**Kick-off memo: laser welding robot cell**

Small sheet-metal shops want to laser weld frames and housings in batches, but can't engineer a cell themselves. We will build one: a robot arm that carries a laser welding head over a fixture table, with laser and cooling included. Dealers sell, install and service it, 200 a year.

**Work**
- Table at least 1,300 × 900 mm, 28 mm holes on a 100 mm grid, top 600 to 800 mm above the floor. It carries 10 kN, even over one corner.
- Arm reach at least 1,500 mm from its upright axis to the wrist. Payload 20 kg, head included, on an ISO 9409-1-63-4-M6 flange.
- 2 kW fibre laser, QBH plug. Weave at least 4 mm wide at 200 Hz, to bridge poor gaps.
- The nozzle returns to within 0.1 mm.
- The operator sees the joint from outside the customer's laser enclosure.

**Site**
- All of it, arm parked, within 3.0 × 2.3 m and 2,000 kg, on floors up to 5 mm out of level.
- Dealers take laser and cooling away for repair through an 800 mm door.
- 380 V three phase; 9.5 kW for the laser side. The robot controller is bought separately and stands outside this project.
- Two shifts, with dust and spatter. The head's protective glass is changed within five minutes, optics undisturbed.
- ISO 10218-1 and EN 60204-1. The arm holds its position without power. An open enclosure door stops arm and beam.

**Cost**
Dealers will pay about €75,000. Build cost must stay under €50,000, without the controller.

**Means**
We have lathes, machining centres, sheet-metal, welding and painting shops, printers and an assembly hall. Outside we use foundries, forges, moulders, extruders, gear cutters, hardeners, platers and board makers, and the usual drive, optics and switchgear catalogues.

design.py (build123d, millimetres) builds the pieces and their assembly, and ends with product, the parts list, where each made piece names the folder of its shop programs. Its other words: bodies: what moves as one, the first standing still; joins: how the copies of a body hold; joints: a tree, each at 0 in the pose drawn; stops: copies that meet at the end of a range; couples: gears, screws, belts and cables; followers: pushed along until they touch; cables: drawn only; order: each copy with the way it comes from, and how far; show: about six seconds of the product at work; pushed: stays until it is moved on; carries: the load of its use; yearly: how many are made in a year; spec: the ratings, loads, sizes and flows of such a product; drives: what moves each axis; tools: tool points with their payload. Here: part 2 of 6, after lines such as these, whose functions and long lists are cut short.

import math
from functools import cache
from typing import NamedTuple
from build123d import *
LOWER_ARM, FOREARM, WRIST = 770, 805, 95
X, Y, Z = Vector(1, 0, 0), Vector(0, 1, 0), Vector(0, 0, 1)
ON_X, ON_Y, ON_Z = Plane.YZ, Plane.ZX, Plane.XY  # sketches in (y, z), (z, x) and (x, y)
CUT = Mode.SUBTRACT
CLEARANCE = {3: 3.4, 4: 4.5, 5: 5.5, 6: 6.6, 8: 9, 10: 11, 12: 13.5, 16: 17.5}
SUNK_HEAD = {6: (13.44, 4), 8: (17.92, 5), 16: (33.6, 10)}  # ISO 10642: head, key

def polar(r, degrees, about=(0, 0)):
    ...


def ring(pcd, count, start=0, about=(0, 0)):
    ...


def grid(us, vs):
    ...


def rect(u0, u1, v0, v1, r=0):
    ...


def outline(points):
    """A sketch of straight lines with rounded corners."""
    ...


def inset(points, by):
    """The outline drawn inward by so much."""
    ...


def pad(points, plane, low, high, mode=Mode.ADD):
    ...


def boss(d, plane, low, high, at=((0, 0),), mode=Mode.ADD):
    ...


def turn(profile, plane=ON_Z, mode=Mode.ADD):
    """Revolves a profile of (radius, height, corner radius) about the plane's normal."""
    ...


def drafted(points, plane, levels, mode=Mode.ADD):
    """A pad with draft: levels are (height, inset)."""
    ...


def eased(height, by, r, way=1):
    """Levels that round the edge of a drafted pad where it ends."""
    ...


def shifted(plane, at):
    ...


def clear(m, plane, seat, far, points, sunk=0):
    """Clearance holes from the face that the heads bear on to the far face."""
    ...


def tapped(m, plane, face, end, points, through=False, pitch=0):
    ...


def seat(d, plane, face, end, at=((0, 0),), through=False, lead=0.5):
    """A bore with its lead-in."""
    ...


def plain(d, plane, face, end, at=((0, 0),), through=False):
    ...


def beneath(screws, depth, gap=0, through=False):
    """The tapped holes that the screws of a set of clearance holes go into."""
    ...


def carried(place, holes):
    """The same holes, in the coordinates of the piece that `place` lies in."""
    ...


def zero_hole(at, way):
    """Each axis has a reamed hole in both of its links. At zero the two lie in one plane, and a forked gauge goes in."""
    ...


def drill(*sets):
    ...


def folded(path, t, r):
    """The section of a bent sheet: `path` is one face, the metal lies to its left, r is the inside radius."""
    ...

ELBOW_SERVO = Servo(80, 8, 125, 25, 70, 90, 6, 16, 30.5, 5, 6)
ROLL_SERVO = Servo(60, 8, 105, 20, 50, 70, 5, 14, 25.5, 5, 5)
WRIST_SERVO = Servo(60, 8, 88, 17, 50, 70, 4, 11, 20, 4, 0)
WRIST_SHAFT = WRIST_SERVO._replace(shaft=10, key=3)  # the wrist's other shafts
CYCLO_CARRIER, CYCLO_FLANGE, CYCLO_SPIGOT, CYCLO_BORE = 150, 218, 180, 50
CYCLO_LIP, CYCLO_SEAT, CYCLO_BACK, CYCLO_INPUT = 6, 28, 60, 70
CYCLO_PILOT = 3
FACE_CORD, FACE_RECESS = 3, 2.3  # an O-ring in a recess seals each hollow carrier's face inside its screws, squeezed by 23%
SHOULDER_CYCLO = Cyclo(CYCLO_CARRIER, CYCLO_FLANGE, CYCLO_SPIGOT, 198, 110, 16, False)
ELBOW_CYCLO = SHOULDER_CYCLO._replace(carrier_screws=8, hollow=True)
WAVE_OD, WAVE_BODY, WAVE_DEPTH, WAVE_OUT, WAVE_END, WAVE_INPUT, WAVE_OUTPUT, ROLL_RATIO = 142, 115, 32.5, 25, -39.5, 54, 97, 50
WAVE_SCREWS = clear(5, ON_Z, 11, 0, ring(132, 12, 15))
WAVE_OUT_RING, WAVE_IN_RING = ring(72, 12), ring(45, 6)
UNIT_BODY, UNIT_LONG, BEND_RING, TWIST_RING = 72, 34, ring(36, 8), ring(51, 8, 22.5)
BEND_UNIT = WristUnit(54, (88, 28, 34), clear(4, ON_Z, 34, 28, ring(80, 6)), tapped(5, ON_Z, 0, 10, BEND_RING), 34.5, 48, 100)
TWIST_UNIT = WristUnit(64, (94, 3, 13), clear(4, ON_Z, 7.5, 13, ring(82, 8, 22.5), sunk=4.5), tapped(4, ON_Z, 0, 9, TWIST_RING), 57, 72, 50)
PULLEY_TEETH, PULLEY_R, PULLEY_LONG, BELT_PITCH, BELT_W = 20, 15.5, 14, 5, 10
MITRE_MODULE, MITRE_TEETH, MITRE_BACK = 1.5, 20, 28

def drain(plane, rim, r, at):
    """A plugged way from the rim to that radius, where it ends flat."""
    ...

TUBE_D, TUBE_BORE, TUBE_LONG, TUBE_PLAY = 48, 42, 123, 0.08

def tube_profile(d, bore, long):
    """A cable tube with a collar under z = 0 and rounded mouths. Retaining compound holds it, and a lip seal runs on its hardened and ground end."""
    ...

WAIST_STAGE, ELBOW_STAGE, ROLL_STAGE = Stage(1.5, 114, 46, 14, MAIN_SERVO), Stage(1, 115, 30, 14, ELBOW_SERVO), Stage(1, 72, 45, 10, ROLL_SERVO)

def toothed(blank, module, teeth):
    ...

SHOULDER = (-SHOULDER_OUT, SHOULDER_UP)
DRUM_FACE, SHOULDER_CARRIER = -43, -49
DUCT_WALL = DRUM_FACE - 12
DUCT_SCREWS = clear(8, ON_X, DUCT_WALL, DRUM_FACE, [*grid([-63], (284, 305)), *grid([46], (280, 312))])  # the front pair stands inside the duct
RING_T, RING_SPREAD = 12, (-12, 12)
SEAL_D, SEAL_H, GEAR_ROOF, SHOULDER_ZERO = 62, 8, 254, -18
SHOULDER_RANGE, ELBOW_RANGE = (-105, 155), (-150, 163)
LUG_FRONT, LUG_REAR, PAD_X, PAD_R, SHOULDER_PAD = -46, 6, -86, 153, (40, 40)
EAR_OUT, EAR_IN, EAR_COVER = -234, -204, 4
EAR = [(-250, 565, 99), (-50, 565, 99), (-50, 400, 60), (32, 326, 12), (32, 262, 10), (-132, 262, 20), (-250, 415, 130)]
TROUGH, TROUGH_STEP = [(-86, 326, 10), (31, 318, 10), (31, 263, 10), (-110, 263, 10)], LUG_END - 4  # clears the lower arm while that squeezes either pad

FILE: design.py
TROUGH_NECK = [*TROUGH[:3], (-86, 263, 10)]  # it passes behind the turret's front lug
DUCT_FLANGE = rect(-85, 58, 266, 326, 10)
DUCT_BORE = 78  # leaves the spigot as thin as the wall that feeds it
EAR_SCREW_SPOTS = [*(polar(93, a, SHOULDER) for a in (0, 60, 120, 180)), (-192, 351), (-118, 269), (24, 270), (24, 324)]
EAR_SCREWS = clear(4, ON_X, EAR_OUT - EAR_COVER, EAR_OUT, EAR_SCREW_SPOTS)
DUCT_CLIP_AT, DUCT_CLIP_SEAT = (-161, 395), EAR_IN - 16.5
DUCT_CLIP = tapped(5, ON_X, DUCT_CLIP_SEAT, DUCT_CLIP_SEAT + 12, [DUCT_CLIP_AT])._replace(spot=(18, 2))
DUCT_EARTH_AT, DUCT_EARTH_SEAT = (-85, 420), EAR_IN - 17  # the turret's earth point
DUCT_EARTH = tapped(6, ON_X, DUCT_EARTH_SEAT, DUCT_EARTH_SEAT + 13, [DUCT_EARTH_AT])._replace(spot=(13, 2))
DUCT_HOLES = (DUCT_SCREWS, beneath(EAR_SCREWS, 12), DUCT_EARTH, DUCT_CLIP)


@cache
def duct_body():
    with BuildPart() as body:
        drafted(EAR, ON_X, [(EAR_OUT, 0), *eased(EAR_IN, 0.6, 4)])
        drafted(TROUGH, ON_X, [(EAR_OUT + 10, 0.5), (TROUGH_STEP, 2.2)])
        drafted(TROUGH_NECK, ON_X, [(TROUGH_STEP, 2.2), (DUCT_WALL + 2, 3.2)])
        turn([(0, EAR_IN - 2), (46, EAR_IN - 2), (44, -184), (0, -184)], shifted(ON_X, SHOULDER))
        pad(DUCT_FLANGE, ON_X, DUCT_WALL, DRUM_FACE)
    return body.part


@cache
def duct_room():
    with BuildPart() as room:
        pad(inset(EAR, 13), ON_X, EAR_OUT, EAR_IN - 6)
        pad([(-78, 314, 5), (18, 308, 5), (18, 276, 5), (-92, 276, 5)], ON_X, EAR_OUT, EAR_IN)
        pad(inset(TROUGH, 10), ON_X, EAR_IN - 10, TROUGH_STEP - 8)
        pad(inset(TROUGH_NECK, 10), ON_X, EAR_IN - 10, DUCT_WALL)
        pad([(-50, 312, 5), (18, 308, 5), (18, 276, 5), (-50, 276, 5)], ON_X, EAR_IN, DRUM_FACE)
        boss(DUCT_BORE, ON_X, EAR_OUT, -184, [SHOULDER])
        boss(18, ON_X, DUCT_EARTH_SEAT - 2, EAR_IN, [DUCT_EARTH_AT], CUT)
        boss(16, ON_X, DUCT_CLIP_SEAT - 2, EAR_IN, [DUCT_CLIP_AT], CUT)
    return room.part


def make_cable_duct():
    with BuildPart() as duct:
        add(duct_body())
        add(duct_room(), mode=CUT)
        drill(*DUCT_HOLES)
    return duct.part


def make_duct_cover():
    with BuildPart() as cover:
        pad(inset(EAR, 0.5), ON_X, EAR_OUT - EAR_COVER, EAR_OUT)
        drill(EAR_SCREWS)
    return cover.part


def make_v_ring():
    """It grips the duct's spigot, and its lip wipes the hub's cover."""
    with BuildPart() as seal:
        turn([(45.4, 0), (51.4, 0), (51, 7), (47.5, 7.5), (53, 11.2), (52.5, 12.2), (44.8, 8)])
    return seal.part


# ---------------------------------------------------------------- lower arm (z from the shoulder axis)
ARM_ROWS = [(0, -184, -126, -106, 104), (96, -195, -124, -101, 90), (192, -203, -126, -89, 66), (288, -209, -128, -81, 56), (384, -216, -131, -75, 64),
            (480, -225, -135, -66, 81), (576, -234, -136, -58, 98), (672, -228, -128, -70, 110), (768, -202, -112, -102, 110)]  # z, x from, x to, y from, y to
ARM_WALL, ARM_FACE, ARM_PLATE, HUB_R, HUB_OUT = 7, SHOULDER_CARRIER + CYCLO_PILOT, -63, 118, -192
ELBOW_SEAM, TOP_R, HUB_BLEND, TOP_BLEND = -88, 120, 25, 10
ELBOW_CARRIER = ELBOW_SEAM - CYCLO_SEAT
TOP_PLATE = ELBOW_CARRIER - 14
TOP = (0, LOWER_ARM)
ARM_SLOPE = 7
ARM_SEAT = Plane((-214, 0, LOWER_ARM), Y, Vector(math.cos(math.radians(ARM_SLOPE)), 0, -math.sin(math.radians(ARM_SLOPE))))  # the cover's seat; its normal looks into the arm
ARM_COVER = [(-84, 80, 70), (0, 86), (92, 80, 70), (92, -196, 45), (0, -212, 40), (-42, -196, 25), (-44, -130, 100), (-84, -50, 90)]
ARM_COVER_H, ARM_RIM = 22, 14
ARM_COVER_SPOTS = [(-77, 0), (-41, 71.5), (49, 71.5), (85, 0), (85, -130), (50, -196), (-18, -197.5), (-42.5, -119)]
ARM_COVER_SCREWS = clear(5, ARM_SEAT, -8, 0, ARM_COVER_SPOTS, sunk=ARM_COVER_H - 8)
SHOULDER_CARRIER_SCREWS = clear(10, ON_X, ARM_PLATE, SHOULDER_CARRIER, SHOULDER_CYCLO.spots())
ELBOW_CARRIER_SCREWS = clear(10, ON_X, TOP_PLATE, ELBOW_CARRIER, [(u, v + LOWER_ARM) for u, v in ELBOW_CYCLO.spots()])
CLAMP_RING, CLAMP_T = (90, 130), 8  # spreads the carrier screws' load over the casting
CLAMP_HOLES = clear(10, ON_Z, CLAMP_T, 0, SHOULDER_CYCLO.spots())
HUB_OPENING, HUB_COVER, HUB_COVER_T = 168, (96, 198), 4
HUB_SEAT = HUB_OUT + HUB_COVER_T
HUB_RIM = HUB_SEAT + 26  # inner face of the ring that carries the beam's outer wall round the opening
HUB_COVER_SCREWS = clear(4, ON_X, HUB_OUT, HUB_SEAT, ring(182, 6))
ARM_EARTH = tapped(6, ON_X, ARM_PLATE, SHOULDER_CARRIER, [(0, 20)], through=True)
ARM_CLIP_AT, ARM_CLIP_SEAT = (45, 615), -155
ARM_CLIP = tapped(5, ON_X, ARM_CLIP_SEAT, ARM_CLIP_SEAT + 12, [ARM_CLIP_AT])._replace(spot=(18, 2))
ELBOW_LUG = 15  # half its thickness
ELBOW_RECESS, ELBOW_DRAIN_R, ELBOW_DRAIN_X = ELBOW_CARRIER - FACE_RECESS, 39, ELBOW_CARRIER - 7.5
ELBOW_DRAIN = (*drain(ON_Y, TOP_R, ELBOW_DRAIN_R - 3, (LOWER_ARM, ELBOW_DRAIN_X)), plain(6, ON_X, ELBOW_RECESS, ELBOW_DRAIN_X, [(ELBOW_DRAIN_R, LOWER_ARM)]))
ARM_HOLES = (seat(CYCLO_CARRIER, ON_X, ARM_FACE, SHOULDER_CARRIER), SHOULDER_CARRIER_SCREWS, plain(CLAMP_RING[1] + 2, ON_X, ARM_PLATE - 3, ARM_PLATE),
             seat(CYCLO_FLANGE + 4, ON_X, ELBOW_SEAM - 1.5, ELBOW_CARRIER + CYCLO_PILOT, [TOP]), seat(CYCLO_CARRIER, ON_X, ELBOW_CARRIER + CYCLO_PILOT, ELBOW_CARRIER, [TOP]),
             plain(CLAMP_RING[1] + 2, ON_X, TOP_PLATE - 3, TOP_PLATE, [TOP]), seat(TUBE_D, ON_X, TOP_PLATE, ELBOW_RECESS, [TOP], through=True), ELBOW_CARRIER_SCREWS, beneath(ARM_COVER_SCREWS, 14),
             plain(HUB_COVER[1] + 1, ON_X, HUB_OUT - 5, HUB_SEAT), beneath(HUB_COVER_SCREWS, 12), ARM_EARTH, ARM_CLIP,
             plain(ELBOW_CYCLO.recess(), ON_X, ELBOW_CARRIER, ELBOW_RECESS, [TOP]), *ELBOW_DRAIN,
             zero_hole((-82, SHOULDER_ZERO, 182.5), Z), zero_hole((ELBOW_SEAM - 14, -TOP_R, LOWER_ARM), -Y))


def beam_section(z, x0, x1, y0, y1, wall=0):
    x0, x1, y0, y1 = x0 + wall, min(x1 - wall, TOP_PLATE - 5) if wall else x1, y0 + wall, y1 - wall
    r = 20 - wall
    return ON_Z.offset(z) * outline([(x0, 0), (x0 + 3, y0, r), (x1 - 3, y0, r), (x1, 0), (x1 - 3, y1, r), (x0 + 3, y1, r)])


@cache
def lower_arm_body():
    with BuildPart() as body:
        loft([beam_section(*row) for row in ARM_ROWS])
        turn([(0, ARM_FACE), (HUB_R, ARM_FACE), (HUB_R, HUB_OUT + 5, 20), (70, HUB_OUT), (0, HUB_OUT)], ON_X)
        fillet(body.edges(Select.NEW), HUB_BLEND)
        turn([(0, ELBOW_SEAM - 1.5), (TOP_R, ELBOW_SEAM - 1.5), (TOP_R, -206, 32), (0, -222)], shifted(ON_X, TOP))
        fillet(body.edges(Select.NEW), TOP_BLEND)
        drafted([(90, -66), (180, -66, 8), (186, -100, 10), (160, -140), (90, -140)], ON_Y, [(LUG_FRONT, 3), (0, 0), (LUG_REAR, 1)])  # meets a shoulder pad 1 degree past each end of the range
        drafted([(665, -90), (598, -90, 8), (585, -145), (665, -145)], ON_Y, [(-ELBOW_LUG, 1), (0, 0), (ELBOW_LUG, 1)])  # meets the elbow pads
        drafted(ARM_COVER, ARM_SEAT, [(0, 0), (32, -3)])
        pad(rect(-150, 150, -260, 140), ARM_SEAT, -30, 0, CUT)
    return body.part


@cache
def lower_arm_room():
    with BuildPart() as room:
        loft([beam_section(*row, ARM_WALL) for row in ARM_ROWS[:-1]])
        turn([(0, HUB_OUT - 5), (HUB_R + 12, HUB_OUT - 5), (HUB_R - 6, HUB_RIM - 1, 6), (0, HUB_RIM - 1)], ON_X, CUT)  # the rim under the hub's cover
        turn([(0, ARM_PLATE - 2), (HUB_R - 9, ARM_PLATE - 2, 8), (HUB_R - 9, HUB_RIM + 1, 14), (HUB_OPENING / 2, HUB_RIM), (HUB_OPENING / 2, HUB_OUT - 4), (0, HUB_OUT - 4)], ON_X)
        pad(rect(-60, 80, LOWER_ARM - 99, LOWER_ARM - 50), ON_X, -190, TOP_PLATE - 6)
        turn([(0, TOP_PLATE - 2), (TOP_R - 9, TOP_PLATE - 2, 8), (TOP_R - 9, -192, 26), (0, -194)], shifted(ON_X, TOP))
        drafted(inset(ARM_COVER, -1), ARM_SEAT, [(-10, 0), (17, 0)], CUT)
        pad(inset(ARM_COVER, ARM_RIM), ARM_SEAT, -1, 40)
        boss(16, ON_X, ARM_CLIP_SEAT - 2, TOP_PLATE, [ARM_CLIP_AT], CUT)
    return room.part


def make_lower_arm():
    with BuildPart() as arm:
        add(lower_arm_body())
        add(lower_arm_room(), mode=CUT)
        drill(*ARM_HOLES)
    return arm.part


def make_clamp_ring():
    with BuildPart() as clamp:
        turn(rect(CLAMP_RING[0] / 2, CLAMP_RING[1] / 2, 0, CLAMP_T))
        drill(CLAMP_HOLES)
    return clamp.part


def make_hub_cover():
    with BuildPart() as cover:
        turn(rect(HUB_COVER[0] / 2, HUB_COVER[1] / 2, HUB_OUT, HUB_SEAT), ON_X)
        drill(HUB_COVER_SCREWS)
    return cover.part


FLAT_COVER_SCREWS = clear(5, ON_Z, -8, 0, ARM_COVER_SPOTS, sunk=ARM_COVER_H - 8)


@cache
def arm_cover_body():
    with BuildPart() as cover:
        drafted(ARM_COVER, ON_Z, [(0, 0.5), (-9, 1), (-15, 5), (-20, 14), (-ARM_COVER_H, 24)])
    return cover.part


@cache
def arm_cover_room():
    with BuildPart() as room:
        drafted(ARM_COVER, ON_Z, [(0, ARM_RIM), (-10, ARM_RIM + 1), (-15, 19), (5 - ARM_COVER_H, 24)])
    return room.part


def make_arm_cover():
    with BuildPart() as cover:
        add(arm_cover_body())
        add(arm_cover_room(), mode=CUT)
        drill(FLAT_COVER_SCREWS)
    return cover.part


# ---------------------------------------------------------------- elbow (z from the elbow axis, along the forearm)
BARREL_R, BARREL_IN, BARREL_END, BARREL_SLANT = 131, 123, 152, 17
ELBOW_JOINT = Plane((88, 0, 0), Y, Vector(math.cos(math.radians(BARREL_SLANT)), 0, -math.sin(math.radians(BARREL_SLANT))))
ELBOW_SEAL, BULKHEAD, NOSE_FACE, ROLL_SEAT, POST_PAD = -30, -17, 150, 128, 135
ELBOW_MOTOR_ANGLE, ROLL_MOTOR_ANGLE = 45, -55
ELBOW_UNIT = Pos(ELBOW_CARRIER, 0, 0) * Rot(ELBOW_MOTOR_ANGLE, 0, 0) * Rot(0, 90, 0)
ELBOW_SERVO_AT = ELBOW_UNIT * Pos(ELBOW_STAGE.centres(), 0, BULKHEAD - ELBOW_CARRIER)
ELBOW_MOTOR = tuple(ELBOW_SERVO_AT.position)[1:]
ROLL_UNIT = Pos(0, 0, ROLL_SEAT)
ROLL_MOTOR, ROLL_MOTOR_Z = polar(ROLL_STAGE.centres(), ROLL_MOTOR_ANGLE), 62
ROLL_SERVO_AT = Pos(*ROLL_MOTOR, ROLL_MOTOR_Z) * Rot(0, 180, 0) * Rot(0, 0, -90)
BRACKET_FOOT = BULKHEAD + 8
BRACKET_SCREWS = clear(6, ON_X, BRACKET_FOOT, BULKHEAD, [(-88, 40), (-92, 4), (-9, 44)])
BRACKET_PINS = [(-70, 46), (-66, 8)]  # a dowel and a diamond pin fix the centres of the roll gears
POST_SCREWS = clear(8, ON_Y, POST_PAD + 6, POST_PAD, grid((-30, 58), (-33, 33)))._replace(lead=SUNK_HEAD[8][0] / 2 - CLEARANCE[8] / 2)


def on_joint(angles):
    return [(u, v / math.cos(math.radians(BARREL_SLANT))) for u, v in (polar(118, a) for a in angles)]


COVER_ANGLES = (25, 68, 112, -4, 184)
ELBOW_COVER_SHORT = clear(5, ELBOW_JOINT, 8, 0, on_joint(COVER_ANGLES[:3]), sunk=45)
ELBOW_COVER_LONG = clear(5, ELBOW_JOINT, 28, 0, on_joint(COVER_ANGLES[3:]), sunk=72)
SCALLOP = rect(-6, 30, -6, 6, 6)  # each screw's head lies in a pocket that is open to the outside
SCALLOPS = [(Plane(p, ELBOW_JOINT.from_local_coords((*polar(1, a), 0)) - ELBOW_JOINT.origin, ELBOW_JOINT.z_dir), long)
            for p, a, long in zip(ELBOW_COVER_SHORT.at + ELBOW_COVER_LONG.at, COVER_ANGLES, [ELBOW_COVER_SHORT.spot[1]] * 3 + [ELBOW_COVER_LONG.spot[1]] * 2)]
# The elbow's pads meet the lower arm's lug squarely, half a degree past each end of the range. They stand on a lug that is cast with the housing,
# and take the 160 J of an overrun at full speed and load in 10 mm, with 32 kN at the end.
ELBOW_PAD, ELBOW_STOP_T, ELBOW_STOP_R = (30, 20), 33, (122, 140, 158)
ELBOW_PAD_SEATS = tuple(Plane(Rot(-way * (179.5 - abs(end)), 0, 0) * Plane((ELBOW_SEAM - ELBOW_STOP_T / 2, -way * (ELBOW_LUG + ELBOW_PAD[1]), 0), Z, way * Y).location) for way, end in zip((1, -1), ELBOW_RANGE))
ELBOW_PADS = tuple(tapped(8, plane, 0, -17, [(ELBOW_STOP_R[1], 0)]) for plane in ELBOW_PAD_SEATS)
ELBOW_STOP = [(*tuple(plane.from_local_coords((r, 0)))[1:], 2) for plane, ends in zip(ELBOW_PAD_SEATS, (ELBOW_STOP_R[::2], ELBOW_STOP_R[::-2])) for r in ends]
ELBOW_PLUG = tapped(10, ON_Z, 140, 105, [(100, 0)], through=True, pitch=1)._replace(spot=(20, 4))
PLUG_BOSS = Plane(ELBOW_PLUG.at[0] + 3 * Z, X).rotated((0, 1.5, 0))
ELBOW_INLET = tapped(10, ON_X, BULKHEAD - 4, ELBOW_SEAL, [(35, 35)], through=True, pitch=1)._replace(spot=(16, 4))  # for grease
GEAR_ROOM, ROLL_ROOM_FLOOR = ELBOW_STAGE.module * (ELBOW_STAGE.wheel + 2) + 4, 65  # the wall between them keeps the grease from the motors
ROLL_ZERO = -60
ELBOW_HOLES = (
    seat(CYCLO_SPIGOT, ON_X, ELBOW_SEAM, ELBOW_CARRIER + CYCLO_BACK + 0.5, lead=1), beneath(carried(ELBOW_UNIT, ELBOW_CYCLO.screws()), 23),
    seat(SEAL_D, ON_X, ELBOW_SEAL, ELBOW_SEAL + SEAL_H), plain(CYCLO_BORE + 2, ON_X, ELBOW_SEAL + SEAL_H, -15, through=True),
    seat(ELBOW_SERVO.spigot, ON_X, BULKHEAD, BULKHEAD - 4, [ELBOW_MOTOR]), plain(44, ON_X, BULKHEAD - 4, -54, [ELBOW_MOTOR]), beneath(carried(ELBOW_SERVO_AT, ELBOW_SERVO.holes()), 11), beneath(BRACKET_SCREWS, 11),
    seat(WAVE_OD + 2, ON_Z, NOSE_FACE, ROLL_SEAT), seat(WAVE_BODY, ON_Z, ROLL_SEAT, ROLL_SEAT - WAVE_DEPTH - 1), beneath(carried(ROLL_UNIT, WAVE_SCREWS), 13), ELBOW_PLUG,
    beneath(POST_SCREWS, 16), beneath(ELBOW_COVER_SHORT, 16), beneath(ELBOW_COVER_LONG, 16), ELBOW_INLET, plain(6, ON_X, BULKHEAD, BULKHEAD - 8, BRACKET_PINS), *ELBOW_PADS,
    zero_hole((ELBOW_SEAM + 14, 1.5 - BARREL_R, 0), -Y), zero_hole((*polar(90.5, ROLL_ZERO), NOSE_FACE - 12), polar(1, ROLL_ZERO)))
BULKHEAD_PADS = [(-102, -8, 5), (-30, -8, 5), (-30, 34), (2, 34, 5), (2, 60), (-86, 60, 5), (-102, 32, 5)]
BARREL = [(0, ELBOW_SEAM), (BARREL_R - 2, ELBOW_SEAM, 6), (BARREL_R, 0), (BARREL_R - 3, BARREL_END - 3, 18), (0, BARREL_END + 3)]


@cache
def elbow_stop():
    with BuildPart() as lug:
        pad(ELBOW_STOP, ON_X, ELBOW_SEAM - ELBOW_STOP_T, -60)
        pad(rect(-60, 60, NOSE_FACE, NOSE_FACE + 20), ON_X, ELBOW_SEAM + 2, -60, CUT)  # clears the roll flange
    return lug.part


@cache
def elbow_body():
    with BuildPart() as body:
        turn(BARREL, ON_X)
        turn([(0, 50), (104, 50), (91, 124, 30), (90, NOSE_FACE - 6), (84, NOSE_FACE), (0, NOSE_FACE)])
        drafted(rect(90, POST_PAD + 10, -44, 72, 0), ON_X, [(-46, 1), (0, 0), (46, 1)])
        pad(rect(-60, 90, -60, 60), ON_Y, POST_PAD, POST_PAD + 12, CUT)
        loft([PLUG_BOSS.offset(h) * outline([(-40, -r - 2), (r, -r, r - 1), (r, r, r - 1), (-40, r + 2)]) for h, r in ((-30, 21), (-16, 20), (-9, 15), (0, 13))], ruled=True)
        pad(rect(-140, 140, -140, 160), ON_X, ELBOW_SEAM - 30, ELBOW_SEAM, CUT)
        split(bisect_by=ELBOW_JOINT, keep=Keep.BOTTOM)
        add(elbow_stop())
    return body.part


@cache
def elbow_rooms():
    with BuildPart() as motors:
        turn([(0, BULKHEAD - 3), (BARREL_IN, BULKHEAD - 3, 6), (BARREL_IN - 1, BARREL_END - 9, 14), (0, BARREL_END - 4)], ON_X)
        boss(22, ELBOW_JOINT, -22, 90, on_joint(COVER_ANGLES), CUT)
        boss(162, ON_Z, 108, NOSE_FACE, mode=CUT)
        pad(BULKHEAD_PADS, ON_X, BULKHEAD - 4, BULKHEAD, CUT)
        pad(rect(-41, 41, -41, 41, 10), Plane(ELBOW_SERVO_AT), -4, 0, CUT)
        turn([(0, ROLL_ROOM_FLOOR), (48, ROLL_ROOM_FLOOR), (48, 92), (54, 98), (54, ROLL_SEAT + 2.5), (WAVE_OD / 2 - 1.5, ROLL_SEAT + 2.5), (WAVE_OD / 2 - 1.5, NOSE_FACE), (0, NOSE_FACE)])
        pad([(-10, 0), (-41, -24), (-10, -70)], ON_Z, ROLL_ROOM_FLOOR, 98)
    with BuildPart() as gears:
        boss(CYCLO_SPIGOT - 5, ON_X, ELBOW_SEAM, ELBOW_CARRIER + CYCLO_BACK - 2)
        boss(GEAR_ROOM, ON_X, ELBOW_SEAM, ELBOW_SEAL)
    return motors.part, gears.part


def make_elbow_housing():
    with BuildPart() as housing:
        add(elbow_body())
        add(list(elbow_rooms()), mode=CUT)
        drill(*ELBOW_HOLES)
    return housing.part


@cache
def elbow_cover_body():
    with BuildPart() as body:
        turn(BARREL, ON_X)
        split(bisect_by=ELBOW_JOINT, keep=Keep.TOP)
    return body.part


def make_elbow_cover():
    with BuildPart() as cover:
        add(elbow_cover_body())
        add(elbow_rooms()[0], mode=CUT)
        drill(ELBOW_COVER_SHORT, ELBOW_COVER_LONG)
        for floor, long in SCALLOPS:
            pad(SCALLOP, floor, 0, long, CUT)
    return cover.part


BRACKET_Y, BRACKET_TOP, BRACKET_T, BRACKET_END, CASE_SPIGOT = (-100, 0), 68, 5, -4, 58
BRACKET_Z = (BRACKET_END, ROLL_MOTOR_Z + BRACKET_T)
ROLL_MOTOR_SPOTS = ring(ROLL_SERVO.pcd, 4, 135, ROLL_MOTOR)
CASE_PIN, CASE_PIN_IN = (60, -8), 8  # with the spigot, this diamond pin centres the gear case's seal on the roll tube within 0.1; it is captive between blind holes
BRACKET_HOLES = (BRACKET_SCREWS, seat(CASE_SPIGOT, ON_Z, BRACKET_Z[1], ROLL_MOTOR_Z, [ROLL_MOTOR], through=True, lead=0.3), clear(5, ON_Z, BRACKET_Z[1], ROLL_MOTOR_Z, ROLL_MOTOR_SPOTS),
                 plain(56, ON_X, BULKHEAD, BRACKET_FOOT, through=True), plain(38, ON_Z, BRACKET_Z[1], ROLL_MOTOR_Z - 1, [(4, 0)]), plain(6, ON_X, BULKHEAD, BRACKET_FOOT, BRACKET_PINS, through=True),
                 plain(5, ON_Z, BRACKET_Z[1], BRACKET_Z[1] - 4.2, [CASE_PIN]))


def make_roll_motor_bracket():
    with BuildPart() as bracket:
        pad([(BRACKET_END, BULKHEAD), (BRACKET_END, BRACKET_FOOT), (ROLL_MOTOR_Z, BRACKET_FOOT), (ROLL_MOTOR_Z, BRACKET_TOP), (BRACKET_Z[1], BRACKET_TOP), (BRACKET_Z[1], BULKHEAD)], ON_Y, *BRACKET_Y)
        drill(*BRACKET_HOLES)
    return bracket.part


# The roll gears run in grease, in a case that the motor's screws hold to the bracket. An O-ring seals it to the reducer, and a lip seal to the roll tube
CASE_OUTLINE = [(-44, 44, 44), (BRACKET_TOP, 44, 30), (BRACKET_TOP, -78, 5), (0, -78, 5), (-44, -14, 44)]
CASE_LOW, CASE_FLOOR, CASE_STEP, CASE_TOP = BRACKET_Z[1], 78, 91, ROLL_SEAT - WAVE_DEPTH - 0.2
CASE_RELIEF = rect(-30, BRACKET_TOP + 2, -80, -62)  # clears the barrel
ROLL_SEAL, ROLL_O_RING = (32, 42, 7), (77, 3)
CASE_CLIP_AT = (16, 23)
CASE_PORTS = (tapped(10, ON_X, BRACKET_TOP, 38, [(0, 86)], through=True, pitch=1), tapped(10, ON_X, BRACKET_TOP, ROLL_MOTOR[0] + 24, [(ROLL_MOTOR[1], 80)], through=True, pitch=1))
CASE_HOLES = (
    plain(ROLL_O_RING[0], ON_Z, CASE_TOP, CASE_FLOOR), plain(ROLL_O_RING[0] + 2 * ROLL_O_RING[1], ON_Z, CASE_TOP, CASE_TOP - 2.2), seat(ROLL_SEAL[1], ON_Z, CASE_FLOOR, CASE_FLOOR - ROLL_SEAL[2]),
    seat(ROLL_SEAL[0] + 2, ON_Z, CASE_LOW, CASE_FLOOR - ROLL_SEAL[2], through=True, lead=1), seat(ROLL_SERVO.spigot, ON_Z, ROLL_MOTOR_Z + 0.2, CASE_STEP - 2, [ROLL_MOTOR], lead=0.3), plain(26, ON_Z, CASE_STEP - 2, CASE_TOP - 1.6, [ROLL_MOTOR]),
    tapped(5, ON_Z, CASE_LOW, CASE_FLOOR, [ROLL_MOTOR_SPOTS[0], CASE_CLIP_AT], through=True), tapped(5, ON_Z, CASE_LOW, CASE_FLOOR, ROLL_MOTOR_SPOTS[1:]), plain(5, ON_Z, CASE_LOW, CASE_LOW + CASE_PIN_IN, [CASE_PIN]), *CASE_PORTS)


def make_roll_gear_case():
    with BuildPart() as case:
        pad(CASE_OUTLINE, ON_Z, CASE_LOW, CASE_TOP)
        boss(CASE_SPIGOT - 0.04, ON_Z, ROLL_MOTOR_Z + 0.2, CASE_LOW, [ROLL_MOTOR])
        pad(CASE_RELIEF, ON_Z, CASE_STEP, CASE_TOP, CUT)
        drill(*CASE_HOLES)
    return case.part


ROLL_GEAR_LOW = WAVE_END - 9
ROLL_GEAR_SCREWS = clear(4, ON_Z, WAVE_END - 3.5, WAVE_END, WAVE_IN_RING, sunk=5.5)
ROLL_GEAR_TIP = ROLL_STAGE.module * (ROLL_STAGE.wheel / 2 + 1)
ROLL_GEAR = [(17.5, ROLL_GEAR_LOW), (ROLL_GEAR_TIP, ROLL_GEAR_LOW), (ROLL_GEAR_TIP, WAVE_END + 1.5), (WAVE_INPUT / 2 + 0.04, WAVE_END + 1.5), (WAVE_INPUT / 2 + 0.04, WAVE_END), (17.5, WAVE_END)]


def make_roll_gear():
    with BuildPart() as gear:
        toothed(ROLL_GEAR, ROLL_STAGE.module, ROLL_STAGE.wheel)
        drill(ROLL_GEAR_SCREWS)
    return gear.part


ROLL_OUT = ROLL_SEAT + WAVE_OUT
ROOT_Z, ROOT_R, ROOT_T, ROOT_PILOT = ROLL_OUT + 12, 82.5, 12, 100
ROLL_TUBE_D, PILOT_R = ROLL_SEAL[0], ROOT_PILOT / 2 - 0.03
PILOT_H = 2.6  # the forearm's pilot ends 0.4 off the floor of its recess, so that only the flange bears
ROLL_FLANGE_SCREWS = clear(5, ON_Z, ROLL_OUT + 4, ROLL_OUT, WAVE_OUT_RING, sunk=5)
ROOT_SCREWS = clear(6, ON_Z, ROOT_Z + ROOT_T - 0.3, ROOT_Z, [polar(74.5, a + b) for a in range(0, 360, 90) for b in (-13, 0, 13, 45)])._replace(lead=SUNK_HEAD[6][0] / 2 - CLEARANCE[6] / 2)
ROLL_FLANGE = [(ROLL_TUBE_D / 2, ROLL_OUT), (WAVE_OUTPUT / 2, ROLL_OUT), (WAVE_OUTPUT / 2, NOSE_FACE + 1.3), (WAVE_OUTPUT / 2 + 0.3, NOSE_FACE + 1),  # pilot on the reducer's output
               (ROOT_R - 0.5, NOSE_FACE + 1), (ROOT_R, NOSE_FACE + 1.5), (ROOT_R, ROOT_Z - 0.5), (ROOT_R - 0.5, ROOT_Z), (ROOT_PILOT / 2 + 0.5, ROOT_Z),
               (ROOT_PILOT / 2, ROOT_Z - 0.5), (ROOT_PILOT / 2, ROOT_Z - 3), (ROLL_TUBE_D / 2 + 0.5, ROOT_Z - 3), (ROLL_TUBE_D / 2, ROOT_Z - 3.5)]
ROLL_FLANGE_HOLES = (ROLL_FLANGE_SCREWS, beneath(ROOT_SCREWS, ROOT_Z - NOSE_FACE - 1, through=True))
ROLL_TUBE = tube_profile(ROLL_TUBE_D, 26, ROOT_Z - 3 - CASE_LOW)


def make_roll_flange():
    with BuildPart() as flange:
        turn(ROLL_FLANGE)
        drill(*ROLL_FLANGE_HOLES)
    return flange.part


def make_roll_tube():
    with BuildPart() as tube:
        turn(ROLL_TUBE)
    return tube.part


# ---------------------------------------------------------------- forearm (z from the elbow axis)
CHEEK, FORK_GAP, FORE_R, BOX_REAR, THROAT = 60, 50, 58, 400, FOREARM - 108

SIDE = [(0, BOX_REAR - 2), (36, BOX_REAR, 12), (FORE_R, 442, 30), (FORE_R, FOREARM + FORE_R, FORE_R), (-FORE_R, FOREARM + FORE_R, FORE_R), (-FORE_R, 442, 30), (-36, BOX_REAR, 12)]
GASKET, COVER_H, COVER_RIM = 0.8, 26, 12  # the cast roof clears pulleys and shafts by 2.8
BEND_CENTRES, TWIST_CENTRES = 175, 255  # belts
PLATE_THICK, PULLEY_X = 4, 66.5
SIDE_SPOTS = [*grid((-51.5, 51.5), (455, 540, 625, 710)), (-24, 406), (24, 406), *(polar(51.5, a, (0, FOREARM)) for a in (-12, 55, 125, 192))]
SIDE_SCREWS = clear(4, ON_X, CHEEK + GASKET + 7, CHEEK + GASKET, SIDE_SPOTS, sunk=COVER_H - 7)
HALF_TURN = Rot(0, 0, 180)
BEND_OUT = 32
BEND_UNIT_AT = Pos(BEND_OUT, 0, 0) * Rot(0, 90, 0)
BEND_SERVO_AT = Pos(CHEEK, 0, FOREARM - BEND_CENTRES) * Rot(0, -90, 0)
TWIST_SERVO_AT = HALF_TURN * Pos(CHEEK, 0, FOREARM - TWIST_CENTRES) * Rot(0, -90, 0)
MOTOR_PLATE_SCREWS = clear(4, ON_Z, -PLATE_THICK, 0, grid((-41, 41), (-30, 30)))
MOTOR_PLATE_TAPS = beneath(WRIST_SERVO.holes(), PLATE_THICK, through=True)
WRIST_BEARING, CROSS_BEARING, BEARING_FIT = (65, 85, 10), (10, 22, 6), 0.01  # the housings are M7; both rings are pressed, so the bearings have C3 clearance
PORT_SPOT = (11, 1.5)  # each port's screw bears on a spot face
TOP_TAPS = tapped(5, ON_Y, FORE_R - PORT_SPOT[1], FORE_R - 11, [*grid((520, 545), (-30, -10, 10, 30)), (575, -15), (600, -15)], through=True)._replace(spot=PORT_SPOT)  # ports for the user's air and signals, plugged
MOUNT_PAD, MOUNT_SPOTS = (28, 18, 2), grid((468, 648), (-33, 33))  # milled pads for a valve or wire feeder, plugged
TOP_MOUNTS = tapped(8, ON_Y, FORE_R + MOUNT_PAD[2], FORE_R - 11, MOUNT_SPOTS, through=True)
FORE_CLIP_SCREW = clear(5, ON_X, CHEEK, 50, [(0, 470)])
HATCHES = ((rect(-35, 35, 486, 574, 12), 1), (rect(-38, 38, 606, 660, 12), -1))  # under the side covers, at the plugs of the twist and bend servos
FOREARM_HOLES = (
    ROOT_SCREWS, TOP_TAPS, beneath(SIDE_SCREWS, 13, GASKET), beneath(carried(HALF_TURN, SIDE_SCREWS), 13, GASKET),
    seat(UNIT_BODY, ON_X, CHEEK, FORK_GAP - 1, [(0, FOREARM)], through=True), beneath(carried(Pos(0, 0, FOREARM) * BEND_UNIT_AT, BEND_UNIT.screws), 11, through=True),
    seat(WRIST_BEARING[1] - BEARING_FIT, ON_X, -CHEEK, 1 - FORK_GAP, [(0, FOREARM)], through=True),
    beneath(carried(BEND_SERVO_AT, MOTOR_PLATE_SCREWS), 11, through=True), beneath(carried(TWIST_SERVO_AT, MOTOR_PLATE_SCREWS), 11, through=True), TOP_MOUNTS, FORE_CLIP_SCREW,
    zero_hole((*polar(ROOT_R, ROLL_ZERO), ROOT_Z + 5.5), polar(1, ROLL_ZERO)), zero_hole((CHEEK - 4.5, -FORE_R, FOREARM), -Y))


def throat():
    """The room between the cheeks, scooped toward top and bottom."""
    return [ON_Y.offset(y) * outline(rect(THROAT - back, FOREARM + 80, -FORK_GAP - wide, FORK_GAP + wide, r)) for y, back, wide, r in ((-62, 24, 1.2, 44), (-30, 5, 0.6, 32), (0, 0, 0, 28), (30, 5, 0.6, 32), (62, 24, 1.2, 44))]


@cache
def forearm_body():
    with BuildPart() as body:
        turn([(0, ROOT_Z - PILOT_H), (PILOT_R, ROOT_Z - PILOT_H), (PILOT_R, ROOT_Z), (ROOT_R, ROOT_Z), (ROOT_R, ROOT_Z + ROOT_T - 0.6), (67, ROOT_Z + ROOT_T),
              (66, 190, 10), (53, 218, 50), (51, 320, 200), (54, 450), (0, 450)])
        pad(SIDE, ON_X, -CHEEK, CHEEK)
        long, wide, high = MOUNT_PAD
        for z, x in MOUNT_SPOTS:
            drafted(rect(z - wide / 2, z + wide / 2, x - long / 2, x + long / 2, wide / 2 - 0.5), ON_Y, [(FORE_R - 1, -high - 1), (FORE_R + high, 0)])
        loft(throat(), ruled=True, mode=CUT)
    return body.part


@cache
def forearm_room():
    with BuildPart() as room:
        turn([(0, ROOT_Z - 6), (42, ROOT_Z - 6), (44, 215), (44, 470), (0, 470)])
        pad(rect(-50, 50, -47, 47, 10), ON_Z, 452, THROAT - 36)
        pad([(-37, THROAT - 40), (37, THROAT - 40), (37, THROAT - 16, 6), (0, THROAT - 7, 60), (-37, THROAT - 16, 6)], ON_X, -50, 50)
        for centres, side in ((BEND_CENTRES, 1), (TWIST_CENTRES, -1)):
            pad(rect(-35, 35, FOREARM - centres - 33, FOREARM - centres + 33, 6), ON_X, *sorted((side * 30, side * (CHEEK + 6))))
        for hatch, side in HATCHES:
            pad(hatch, ON_X, *sorted((side * 30, side * (CHEEK + 6))))
    return room.part


def make_forearm():
    with BuildPart() as arm:
        add(forearm_body())
        add(forearm_room(), mode=CUT)
        drill(*FOREARM_HOLES)
    return arm.part


@cache
def side_cover_body():
    low = CHEEK + GASKET
    with BuildPart() as cover:
        drafted(SIDE, ON_X, [(low, 0.3), (low + 9, 1), (low + 14, 4), (low + 20, 12), (low + 24, 22), (low + COVER_H, 28)])
    return cover.part


@cache
def side_cover_room():
    low = CHEEK + GASKET
    with BuildPart() as room:
        drafted(SIDE, ON_X, [(low, COVER_RIM), (low + 12, COVER_RIM + 0.7), (low + 17, 16), (low + 20, 23), (low + COVER_H - 3.5, 28)])
    return room.part


def make_side_cover():
    with BuildPart() as cover:
        add(side_cover_body())
        add(side_cover_room(), mode=CUT)
        drill(SIDE_SCREWS)
    return cover.part


def make_side_gasket():
    """Cut from 1 mm sheet; drawn at that thickness, a tenth into each face."""
    with BuildPart() as gasket:
        pad(inset(SIDE, 0.3), ON_X, CHEEK - 0.1, CHEEK + GASKET + 0.1)
        pad(inset(SIDE, COVER_RIM), ON_X, CHEEK - 1, CHEEK + 2, CUT)
        boss(4.5, ON_X, CHEEK - 1, CHEEK + 2, SIDE_SPOTS, CUT)
    return gasket.part


def make_motor_plate():
    with BuildPart() as plate:
        pad(rect(-50, 50, -38, 38, 5), ON_Z, -PLATE_THICK, 0)
        boss(WRIST_SERVO.spigot + 0.3, ON_Z, -PLATE_THICK, 0, mode=CUT)
        for p in MOTOR_PLATE_SCREWS.at:  # slots for the belt's tension
            pad(rect(p.X - 4.25, p.X + 4.25, p.Y - 2.25, p.Y + 2.25, 2.25), ON_Z, -PLATE_THICK, 0, CUT)
        drill(MOTOR_PLATE_TAPS)
    return plate.part


# ---------------------------------------------------------------- wrist (z from the bend axis)
WRIST_HALF, WRIST_R, WRIST_NOSE_R, WRIST_BORE, WRIST_WALL = 48, 55, 46, 46, BEND_OUT - 8
TWIST_OUT = WRIST - 10
WRIST_NOSE = TWIST_OUT - TWIST_UNIT.flange[2]
TWIST_UNIT_AT = Pos(0, 0, TWIST_OUT) * Rot(180, 0, 0)
BEND_OUT_SCREWS = carried(BEND_UNIT_AT, clear(5, ON_Z, WRIST_WALL - BEND_OUT, 0, BEND_RING))
SLEEVE_OUT = -CHEEK - 2
SLEEVE_SCREWS = clear(4, ON_X, SLEEVE_OUT + 4.5, -WRIST_HALF, ring(54, 6), sunk=4.5)
WRIST_PORTS = tuple(tapped(10, ON_Y, 40 * side, 22 * side, [(0, 0)], through=True, pitch=1)._replace(spot=(15, 4)) for side in (1, -1))  # grease in and out
WRIST_HOLES = (
    seat(WRIST_BORE, ON_X, -WRIST_HALF, WRIST_WALL), beneath(SLEEVE_SCREWS, 14), BEND_OUT_SCREWS,
    seat(UNIT_BODY + 3, ON_X, WRIST_HALF, BEND_OUT + 2.5), seat(BEND_UNIT.output, ON_X, BEND_OUT + 2.5, BEND_OUT),
    seat(UNIT_BODY, ON_Z, WRIST_NOSE, TWIST_OUT - UNIT_LONG - 1), beneath(carried(TWIST_UNIT_AT, TWIST_UNIT.screws), 14), *WRIST_PORTS,
    zero_hole((WRIST_HALF - 7, 0.5 - WRIST_R, 0), -Y), zero_hole((0, -WRIST_NOSE_R, WRIST_NOSE - 8), -Y))


@cache
def wrist_body():
    half = [(0, WRIST_HALF), (WRIST_R - 1, WRIST_HALF), (WRIST_R, 15, 7), (42, 9, 5)]
    with BuildPart() as body:
        turn(half + [(r, -x, *rest) for r, x, *rest in half[::-1]], ON_X)
        turn([(0, 12), (36, 12), (WRIST_NOSE_R, 40, 20), (WRIST_NOSE_R, WRIST_NOSE), (0, WRIST_NOSE)])
    return body.part


@cache
def wrist_room():
    with BuildPart() as room:
        boss(WRIST_BORE - 5, ON_X, -WRIST_HALF - 4, WRIST_WALL - 2)
        turn([(0, 0), (18, 0), (18, 28), (30, 44), (UNIT_BODY / 2 - 2.5, 52), (UNIT_BODY / 2 - 2.5, WRIST_NOSE + 4), (0, WRIST_NOSE + 4)])
    return room.part


def make_wrist_body():
    with BuildPart() as wrist:
        add(wrist_body())
        add(wrist_room(), mode=CUT)
        drill(*WRIST_HOLES)
    return wrist.part


CROSS_SEAL = (10, 19, 7)  # between the bearings; it keeps the grease off the belt
SLEEVE_IN, CROSS_SEAT = -MITRE_BACK, (CROSS_BEARING[1] - BEARING_FIT) / 2
SLEEVE = [(CROSS_SEAT + 0.4, SLEEVE_OUT), (34.5, SLEEVE_OUT), (34.5, -CHEEK), (WRIST_BEARING[0] / 2 + 0.008, -CHEEK), (WRIST_BEARING[0] / 2 + 0.008, -WRIST_HALF - 1), (WRIST_BEARING[0] / 2 - 0.5, -WRIST_HALF), (WRIST_BORE / 2 - 0.02, -WRIST_HALF),
          (WRIST_BORE / 2 - 0.02, SLEEVE_IN - 0.6), (WRIST_BORE / 2 - 0.6, SLEEVE_IN), (CROSS_SEAT + 0.4, SLEEVE_IN), (CROSS_SEAT, SLEEVE_IN - 0.4), (CROSS_SEAT, SLEEVE_IN - CROSS_BEARING[2]),
          (CROSS_SEAL[1] / 2, SLEEVE_IN - CROSS_BEARING[2]), (CROSS_SEAL[1] / 2, SLEEVE_OUT + CROSS_BEARING[2]), (CROSS_SEAT, SLEEVE_OUT + CROSS_BEARING[2]), (CROSS_SEAT, SLEEVE_OUT + 0.4)]


def make_wrist_sleeve():
    with BuildPart() as sleeve:
        turn(SLEEVE, ON_X)
        drill(SLEEVE_SCREWS)
    return sleeve.part


SHAFT_ENDS = (-PULLEY_X - PULLEY_LONG, -13)
SHAFT_SLIP, SHAFT_TIGHT = 4.99, 5.003  # radii under pulley and gear, and under the bearings (k5)
CROSS_SHAFT = [(0, SHAFT_ENDS[0]), (4.5, SHAFT_ENDS[0]), (SHAFT_SLIP, SHAFT_ENDS[0] + 0.5), (SHAFT_SLIP, -PULLEY_X), (6.5, -PULLEY_X), (6.5, SLEEVE_OUT), (SHAFT_TIGHT, SLEEVE_OUT), (SHAFT_TIGHT, SLEEVE_IN - 0.5),
               (SHAFT_SLIP, SLEEVE_IN), (SHAFT_SLIP, SHAFT_ENDS[1] - 0.5), (4.5, SHAFT_ENDS[1]), (0, SHAFT_ENDS[1])]
KEY_LONG, KEY_XS, KEY_SEAT = 10, (-PULLEY_X - PULLEY_LONG / 2, 7 - MITRE_BACK), WRIST_SHAFT.key_top() - WRIST_SHAFT.key


def key_outline(x=0):
    """DIN 6885 A."""
    return rect(x - KEY_LONG / 2, x + KEY_LONG / 2, -WRIST_SHAFT.key / 2, WRIST_SHAFT.key / 2, WRIST_SHAFT.key / 2)


def make_shaft_key():
    with BuildPart() as key:
        pad(key_outline(), ON_Z, KEY_SEAT, WRIST_SHAFT.key_top())
    return key.part


def make_cross_shaft():
    with BuildPart() as shaft:
        turn(CROSS_SHAFT, ON_X)
        for x in KEY_XS:
            pad(key_outline(x), ON_Z, KEY_SEAT, 6, CUT)
    return shaft.part


# ISO 9409-1-63-4-M6
TOOL_RING = ring(63, 4, 45)
TOOL_FLANGE = [(0, TWIST_OUT), (TWIST_UNIT.output / 2 + 0.03, TWIST_OUT), (TWIST_UNIT.output / 2 + 0.03, TWIST_OUT - 2), (40, TWIST_OUT - 2), (40, WRIST - 0.5), (39.5, WRIST), (20.4, WRIST), (20, WRIST - 0.4), (20, WRIST - 6), (0, WRIST - 6)]
TOOL_FLANGE_SCREWS = clear(4, ON_Z, WRIST - 4.5, TWIST_OUT, TWIST_RING, sunk=4.5)
TOOL_DOWEL = plain(6, ON_Z, WRIST, WRIST - 7, [(0, 31.5)])
TOOL_FLANGE_HOLES = (TOOL_FLANGE_SCREWS, tapped(6, ON_Z, WRIST, TWIST_OUT - 2, TOOL_RING, through=True), TOOL_DOWEL)
TOOL_ZERO = zero_hole((0, -40, WRIST - 5), -Y)


def make_tool_flange():
    with BuildPart() as flange:
        turn(TOOL_FLANGE)
        drill(*TOOL_FLANGE_HOLES, TOOL_ZERO)
    return flange.part


# ---------------------------------------------------------------- conduit post (in the elbow's coordinates)
POST_D, POST_Z, POST_LOW, POST_TOP = 22, 52, POST_PAD + 6, 308
CONDUIT_D, CONDUIT = 40, (-18, 354)
GUIDE_T, GUIDE_X, GUIDE_TOP = 3, 17, 382
GUIDE_FLOOR = (10, 160)
GUIDE_SIDE = [(POST_TOP + 7, GUIDE_FLOOR[0]), (POST_TOP + 7, GUIDE_FLOOR[1]), (GUIDE_TOP, GUIDE_FLOOR[1], 3), (GUIDE_TOP, -46, 3), (POST_TOP + 26, -46, 3)]
# Each conduit ring is a saddle and a cap, which two screws close on a slit rubber liner: the fibre is laid in with its plug on, and gripped.
RING_ZS, RING_BORE, RING_D, RING_EAR, CAP_T = (129, -32), CONDUIT_D + 6, 58, 33, 16
CAP_SCREWS = clear(4, ON_X, CONDUIT[0] - CAP_T, CONDUIT[0], [(CONDUIT[1] + s, RING_T / 2) for s in (-29, 29)])
CAP_TAPS = beneath(CAP_SCREWS, 10, through=True)
RING_TAPS = tapped(4, ON_X, GUIDE_X, GUIDE_X - 11, [(CONDUIT[1] + s, RING_T / 2) for s in RING_SPREAD])
GUIDE_SCREWS = clear(4, ON_X, GUIDE_X + GUIDE_T, GUIDE_X, [(p.Y, p.Z + z) for z in RING_ZS for p in RING_TAPS.at])


def make_post_foot():
    with BuildPart() as foot:
        pad(rect(-44, 84, -46, 46, 8), ON_Y, POST_PAD, POST_LOW)
        drill(POST_SCREWS)
    return foot.part


def make_conduit_post():
    with BuildPart() as post:
        boss(POST_D, ON_Y, POST_LOW, POST_TOP, [(POST_Z, 0)])
    return post.part


def make_conduit_guide():
    with BuildPart() as guide:
        pad(folded([(-30, POST_TOP), (GUIDE_X + GUIDE_T, POST_TOP), (GUIDE_X + GUIDE_T, POST_TOP + 9)], GUIDE_T, 4), ON_Z, *GUIDE_FLOOR)
        pad(GUIDE_SIDE, ON_X, GUIDE_X, GUIDE_X + GUIDE_T)
        drill(GUIDE_SCREWS)
    return guide.part


def ring_half(side, ear):
    x, y = CONDUIT
    boss(RING_D, ON_Z, 0, RING_T, [CONDUIT])
    pad(rect(x - ear, x + ear, y - RING_EAR, y + RING_EAR, 2), ON_Z, 0, RING_T)
    pad(rect(x, x - side * RING_D, y - RING_D, y + RING_D), ON_Z, 0, RING_T, CUT)


def make_conduit_ring():
    with BuildPart() as saddle:
        ring_half(1, CAP_TAPS.depth)
        pad(rect(CONDUIT[0], GUIDE_X, CONDUIT[1] - 18, CONDUIT[1] + 18), ON_Z, 0, RING_T)
        boss(RING_BORE, ON_Z, 0, RING_T, [CONDUIT], CUT)
        drill(RING_TAPS, CAP_TAPS)
    return saddle.part


def make_conduit_cap():
    with BuildPart() as cap:
        ring_half(-1, CAP_T)
        boss(RING_BORE, ON_Z, 0, RING_T, [CONDUIT], CUT)
        drill(CAP_SCREWS)
    return cap.part


def make_conduit_grommet():
    """The liner is slit, and drawn as it is bought: the ring squeezes it by a sixth."""
    r, lip, bore = RING_BORE / 2 + 0.3, RING_BORE / 2 + 1.5, CONDUIT_D / 2 - 0.3
    with BuildPart() as liner:
        turn([(bore, -1.5, 1), (lip, -1.5), (lip, 0), (r, 0), (r, RING_T), (lip, RING_T), (lip, RING_T + 1.5), (bore, RING_T + 1.5, 1)], shifted(ON_Z, CONDUIT))
        pad(rect(CONDUIT[0] - RING_D, CONDUIT[0], CONDUIT[1] - 0.5, CONDUIT[1] + 0.5), ON_Z, -2, RING_T + 2, CUT)
    return liner.part


# ---------------------------------------------------------------- welding head (from the tool flange, z up in the pose)
NOZZLE, FIBRE, SWING = (0, -158), (63, -220), (63, -158)  # the upright axes of nozzle, fibre and second mirror
BEAM_Z, HEAD_HALF, BEAM_D, LENS_D, LENS_T, LENS_SEAT = -58, 30, 25, 30, 6, 18
HEAD_LOW, HEAD_HIGH, HEAD_BACK, HEAD_SPLIT, HEAD_FRONT = BEAM_Z - HEAD_HALF, BEAM_Z + HEAD_HALF, -122, 33, -246
FOCUS_LOW, WINDOW_LOW, FOCUS_HALF, COLLIMATOR_TOP, COLLIMATOR_HALF, ADAPTER_TOP, ADAPTER_HALF = -108, -140, 28, 75, 26, 25, 25
HEAD_COVER, DRAWER_T, DRAWER_W, OPTIC_THREAD = 4, 9, 36, 30
ANGLE_T = 12  # steel: the head's weight moves the focus 0.05, and 20 N on the conduit 0.04


def around(centre, du, dv):
    return grid((centre[0] - du, centre[0] + du), (centre[1] - dv, centre[1] + dv))


def square(centre, half, r=0):
    return rect(centre[0] - half, centre[0] + half, centre[1] - half, centre[1] + half, r)


ANGLE_FLANGE_SCREWS = clear(6, ON_Z, -ANGLE_T, 0, TOOL_RING)
ANGLE_HEAD_SCREWS = clear(6, ON_Y, HEAD_BACK + ANGLE_T, HEAD_BACK, around((BEAM_Z, 0), 11, 20))
ANGLE_DOWEL = plain(6, ON_Z, 0, -ANGLE_T, [(0, -31.5)], through=True)
LAMP_TAP = tapped(10, ON_Z, 0, -ANGLE_T, [(30, -80)], through=True, pitch=1)
ANGLE_PINS = grid((BEAM_Z - 20, BEAM_Z + 20), [0])
ANGLE_FITS = (ANGLE_DOWEL, plain(20, ON_Z, 0, -ANGLE_T, through=True), plain(6, ON_Y, HEAD_BACK, HEAD_BACK + ANGLE_T, ANGLE_PINS, through=True))
ANGLE_HOLES = (ANGLE_FLANGE_SCREWS, ANGLE_HEAD_SCREWS, LAMP_TAP, *ANGLE_FITS)
TOOL_SPIGOT = [(0, -10), (9.5, -10), (10.02, -9), (10.02, 0), (19.98, 0), (19.98, 4.5), (19.4, 5), (0, 5)]  # centres the bracket in the flange's recess
PIN_D, PIN_DEEP = 4, 6.2  # each pin stands 6 into its blind holes, and is captive between their floors
DIAMOND_LAND, DIAMOND_FLANK, DIAMOND_PLAY, DIAMOND_PRESS = 1, 30, 0.03, 0.02  # brackets and blocks each sit on a round dowel and a diamond pin, which takes up the scatter of the holes' distance
SPLIT_PINS, FIBRE_PINS, NOZZLE_PINS = ring(46, 2, 0, (NOZZLE[1], BEAM_Z)), ring(42, 2, 90, FIBRE), ring(46, 2, 0, NOZZLE)
# Two screws under the splitter's cover, with two dowels, join splitter block and mirror block. The cover has two short screws of its own
SPLITTER_CORNERS = around((NOZZLE[1], BEAM_Z), 23, 23)
SPLITTER_SCREWS = clear(5, ON_X, -HEAD_HALF - HEAD_COVER, -HEAD_HALF, SPLITTER_CORNERS[::3])
BLOCK_SCREWS = clear(5, ON_X, 6 - HEAD_HALF, HEAD_SPLIT, SPLITTER_CORNERS[1:3], sunk=6)
MIRROR_COVER_SCREWS = clear(3, ON_Y, HEAD_FRONT - HEAD_COVER, HEAD_FRONT, around((BEAM_Z, FIBRE[0]), 19, 15))
COLLIMATOR_SCREWS = clear(4, ON_Z, HEAD_HIGH + 8, HEAD_HIGH, around(FIBRE, 21, 21))
NICHE_LOW, NICHE_TOP, NICHE_R = HEAD_HIGH + 8, HEAD_HIGH + 22, 25  # the screws' heads show in notches across the block's corners
NICHE = rect(-14, 14, NICHE_LOW, NICHE_TOP)
NICHE_FLOORS = {a: Plane((*polar(NICHE_R, a, FIBRE), 0), polar(1, a + 90), polar(1, a)) for a in range(45, 360, 90)}
UPPER_NICHE, UPPER_NICHE_ANGLES = rect(-14, 14, 35, 49), (45, 315)
ADAPTER_SCREWS = clear(4, ON_Z, ADAPTER_TOP - 11, HEAD_HIGH, around(NOZZLE, 19, 14), sunk=11)
FOCUS_SCREWS = clear(4, ON_Z, WINDOW_LOW + 10, HEAD_LOW, around(NOZZLE, 22, 14), sunk=10)
DRAWER_FACE = NOZZLE[1] - FOCUS_HALF
DRAWER_SCREWS = clear(3, ON_Y, DRAWER_FACE - 6, DRAWER_FACE, [(FOCUS_LOW - 11, x) for x in (-21, 21)])
GALVO_SEAT, GALVO_SPIGOT, GALVO_FLAT, HOLDER_D, HOLDER_COLLAR = 30, 12, 14, 36, (52, 4)
HOLDER_PIN, HOLDER_STOP = (NOZZLE[1] - 22, BEAM_Z), HOLDER_COLLAR[1] - HEAD_HALF
GALVO_GRIPS = (tapped(4, ON_Z, HEAD_LOW, BEAM_Z - 14.5, [(HEAD_SPLIT + 6, FIBRE[1])], through=True), tapped(4, ON_Y, NOZZLE[1] + HEAD_HALF, NOZZLE[1] + 14.5, [(HEAD_HIGH - 6, SWING[0])], through=True))
WATER_WAY = tapped(5, ON_Y, FIBRE[1] - COLLIMATOR_HALF, FIBRE[1] - COLLIMATOR_HALF + 8, [(50, FIBRE[0] - 13)])
WATER_OUT = tapped(5, ON_X, FIBRE[0] - COLLIMATOR_HALF, FIBRE[0] - 17, [(FIBRE[1] + 13, 50)])
LOW_WATER = tuple(tapped(5, ON_X, side * FOCUS_HALF, side * (FOCUS_HALF - 8), [(NOZZLE[1] + 22.5, WINDOW_LOW + 12)]) for side in (-1, 1))
GAS_WAY = tapped(5, ON_X, -FOCUS_HALF, -BEAM_D / 2 + 0.5, [(NOZZLE[1], FOCUS_LOW - 14)], through=True)
NOZZLE_TAP = tapped(OPTIC_THREAD, ON_Z, WINDOW_LOW, WINDOW_LOW + 14, [NOZZLE], pitch=1.5)
MIRROR_HOLES = (
    plain(34, ON_Y, HEAD_FRONT, -140, [(BEAM_Z, FIBRE[0])]), plain(BEAM_D, ON_Z, HEAD_HIGH, BEAM_Z, [FIBRE], through=True), plain(BEAM_D, ON_X, HEAD_SPLIT, FIBRE[0], [(NOZZLE[1], BEAM_Z)], through=True),
    seat(GALVO_SEAT, ON_X, HEAD_SPLIT, FIBRE[0], [(FIBRE[1], BEAM_Z)]), seat(GALVO_SEAT, ON_Z, HEAD_HIGH, BEAM_Z, [SWING]), *GALVO_GRIPS,
    beneath(BLOCK_SCREWS, 12), beneath(MIRROR_COVER_SCREWS, 9), beneath(COLLIMATOR_SCREWS, 11),
    plain(PIN_D, ON_X, HEAD_SPLIT, HEAD_SPLIT + PIN_DEEP, SPLIT_PINS), plain(PIN_D, ON_Z, HEAD_HIGH, HEAD_HIGH - PIN_DEEP, FIBRE_PINS))
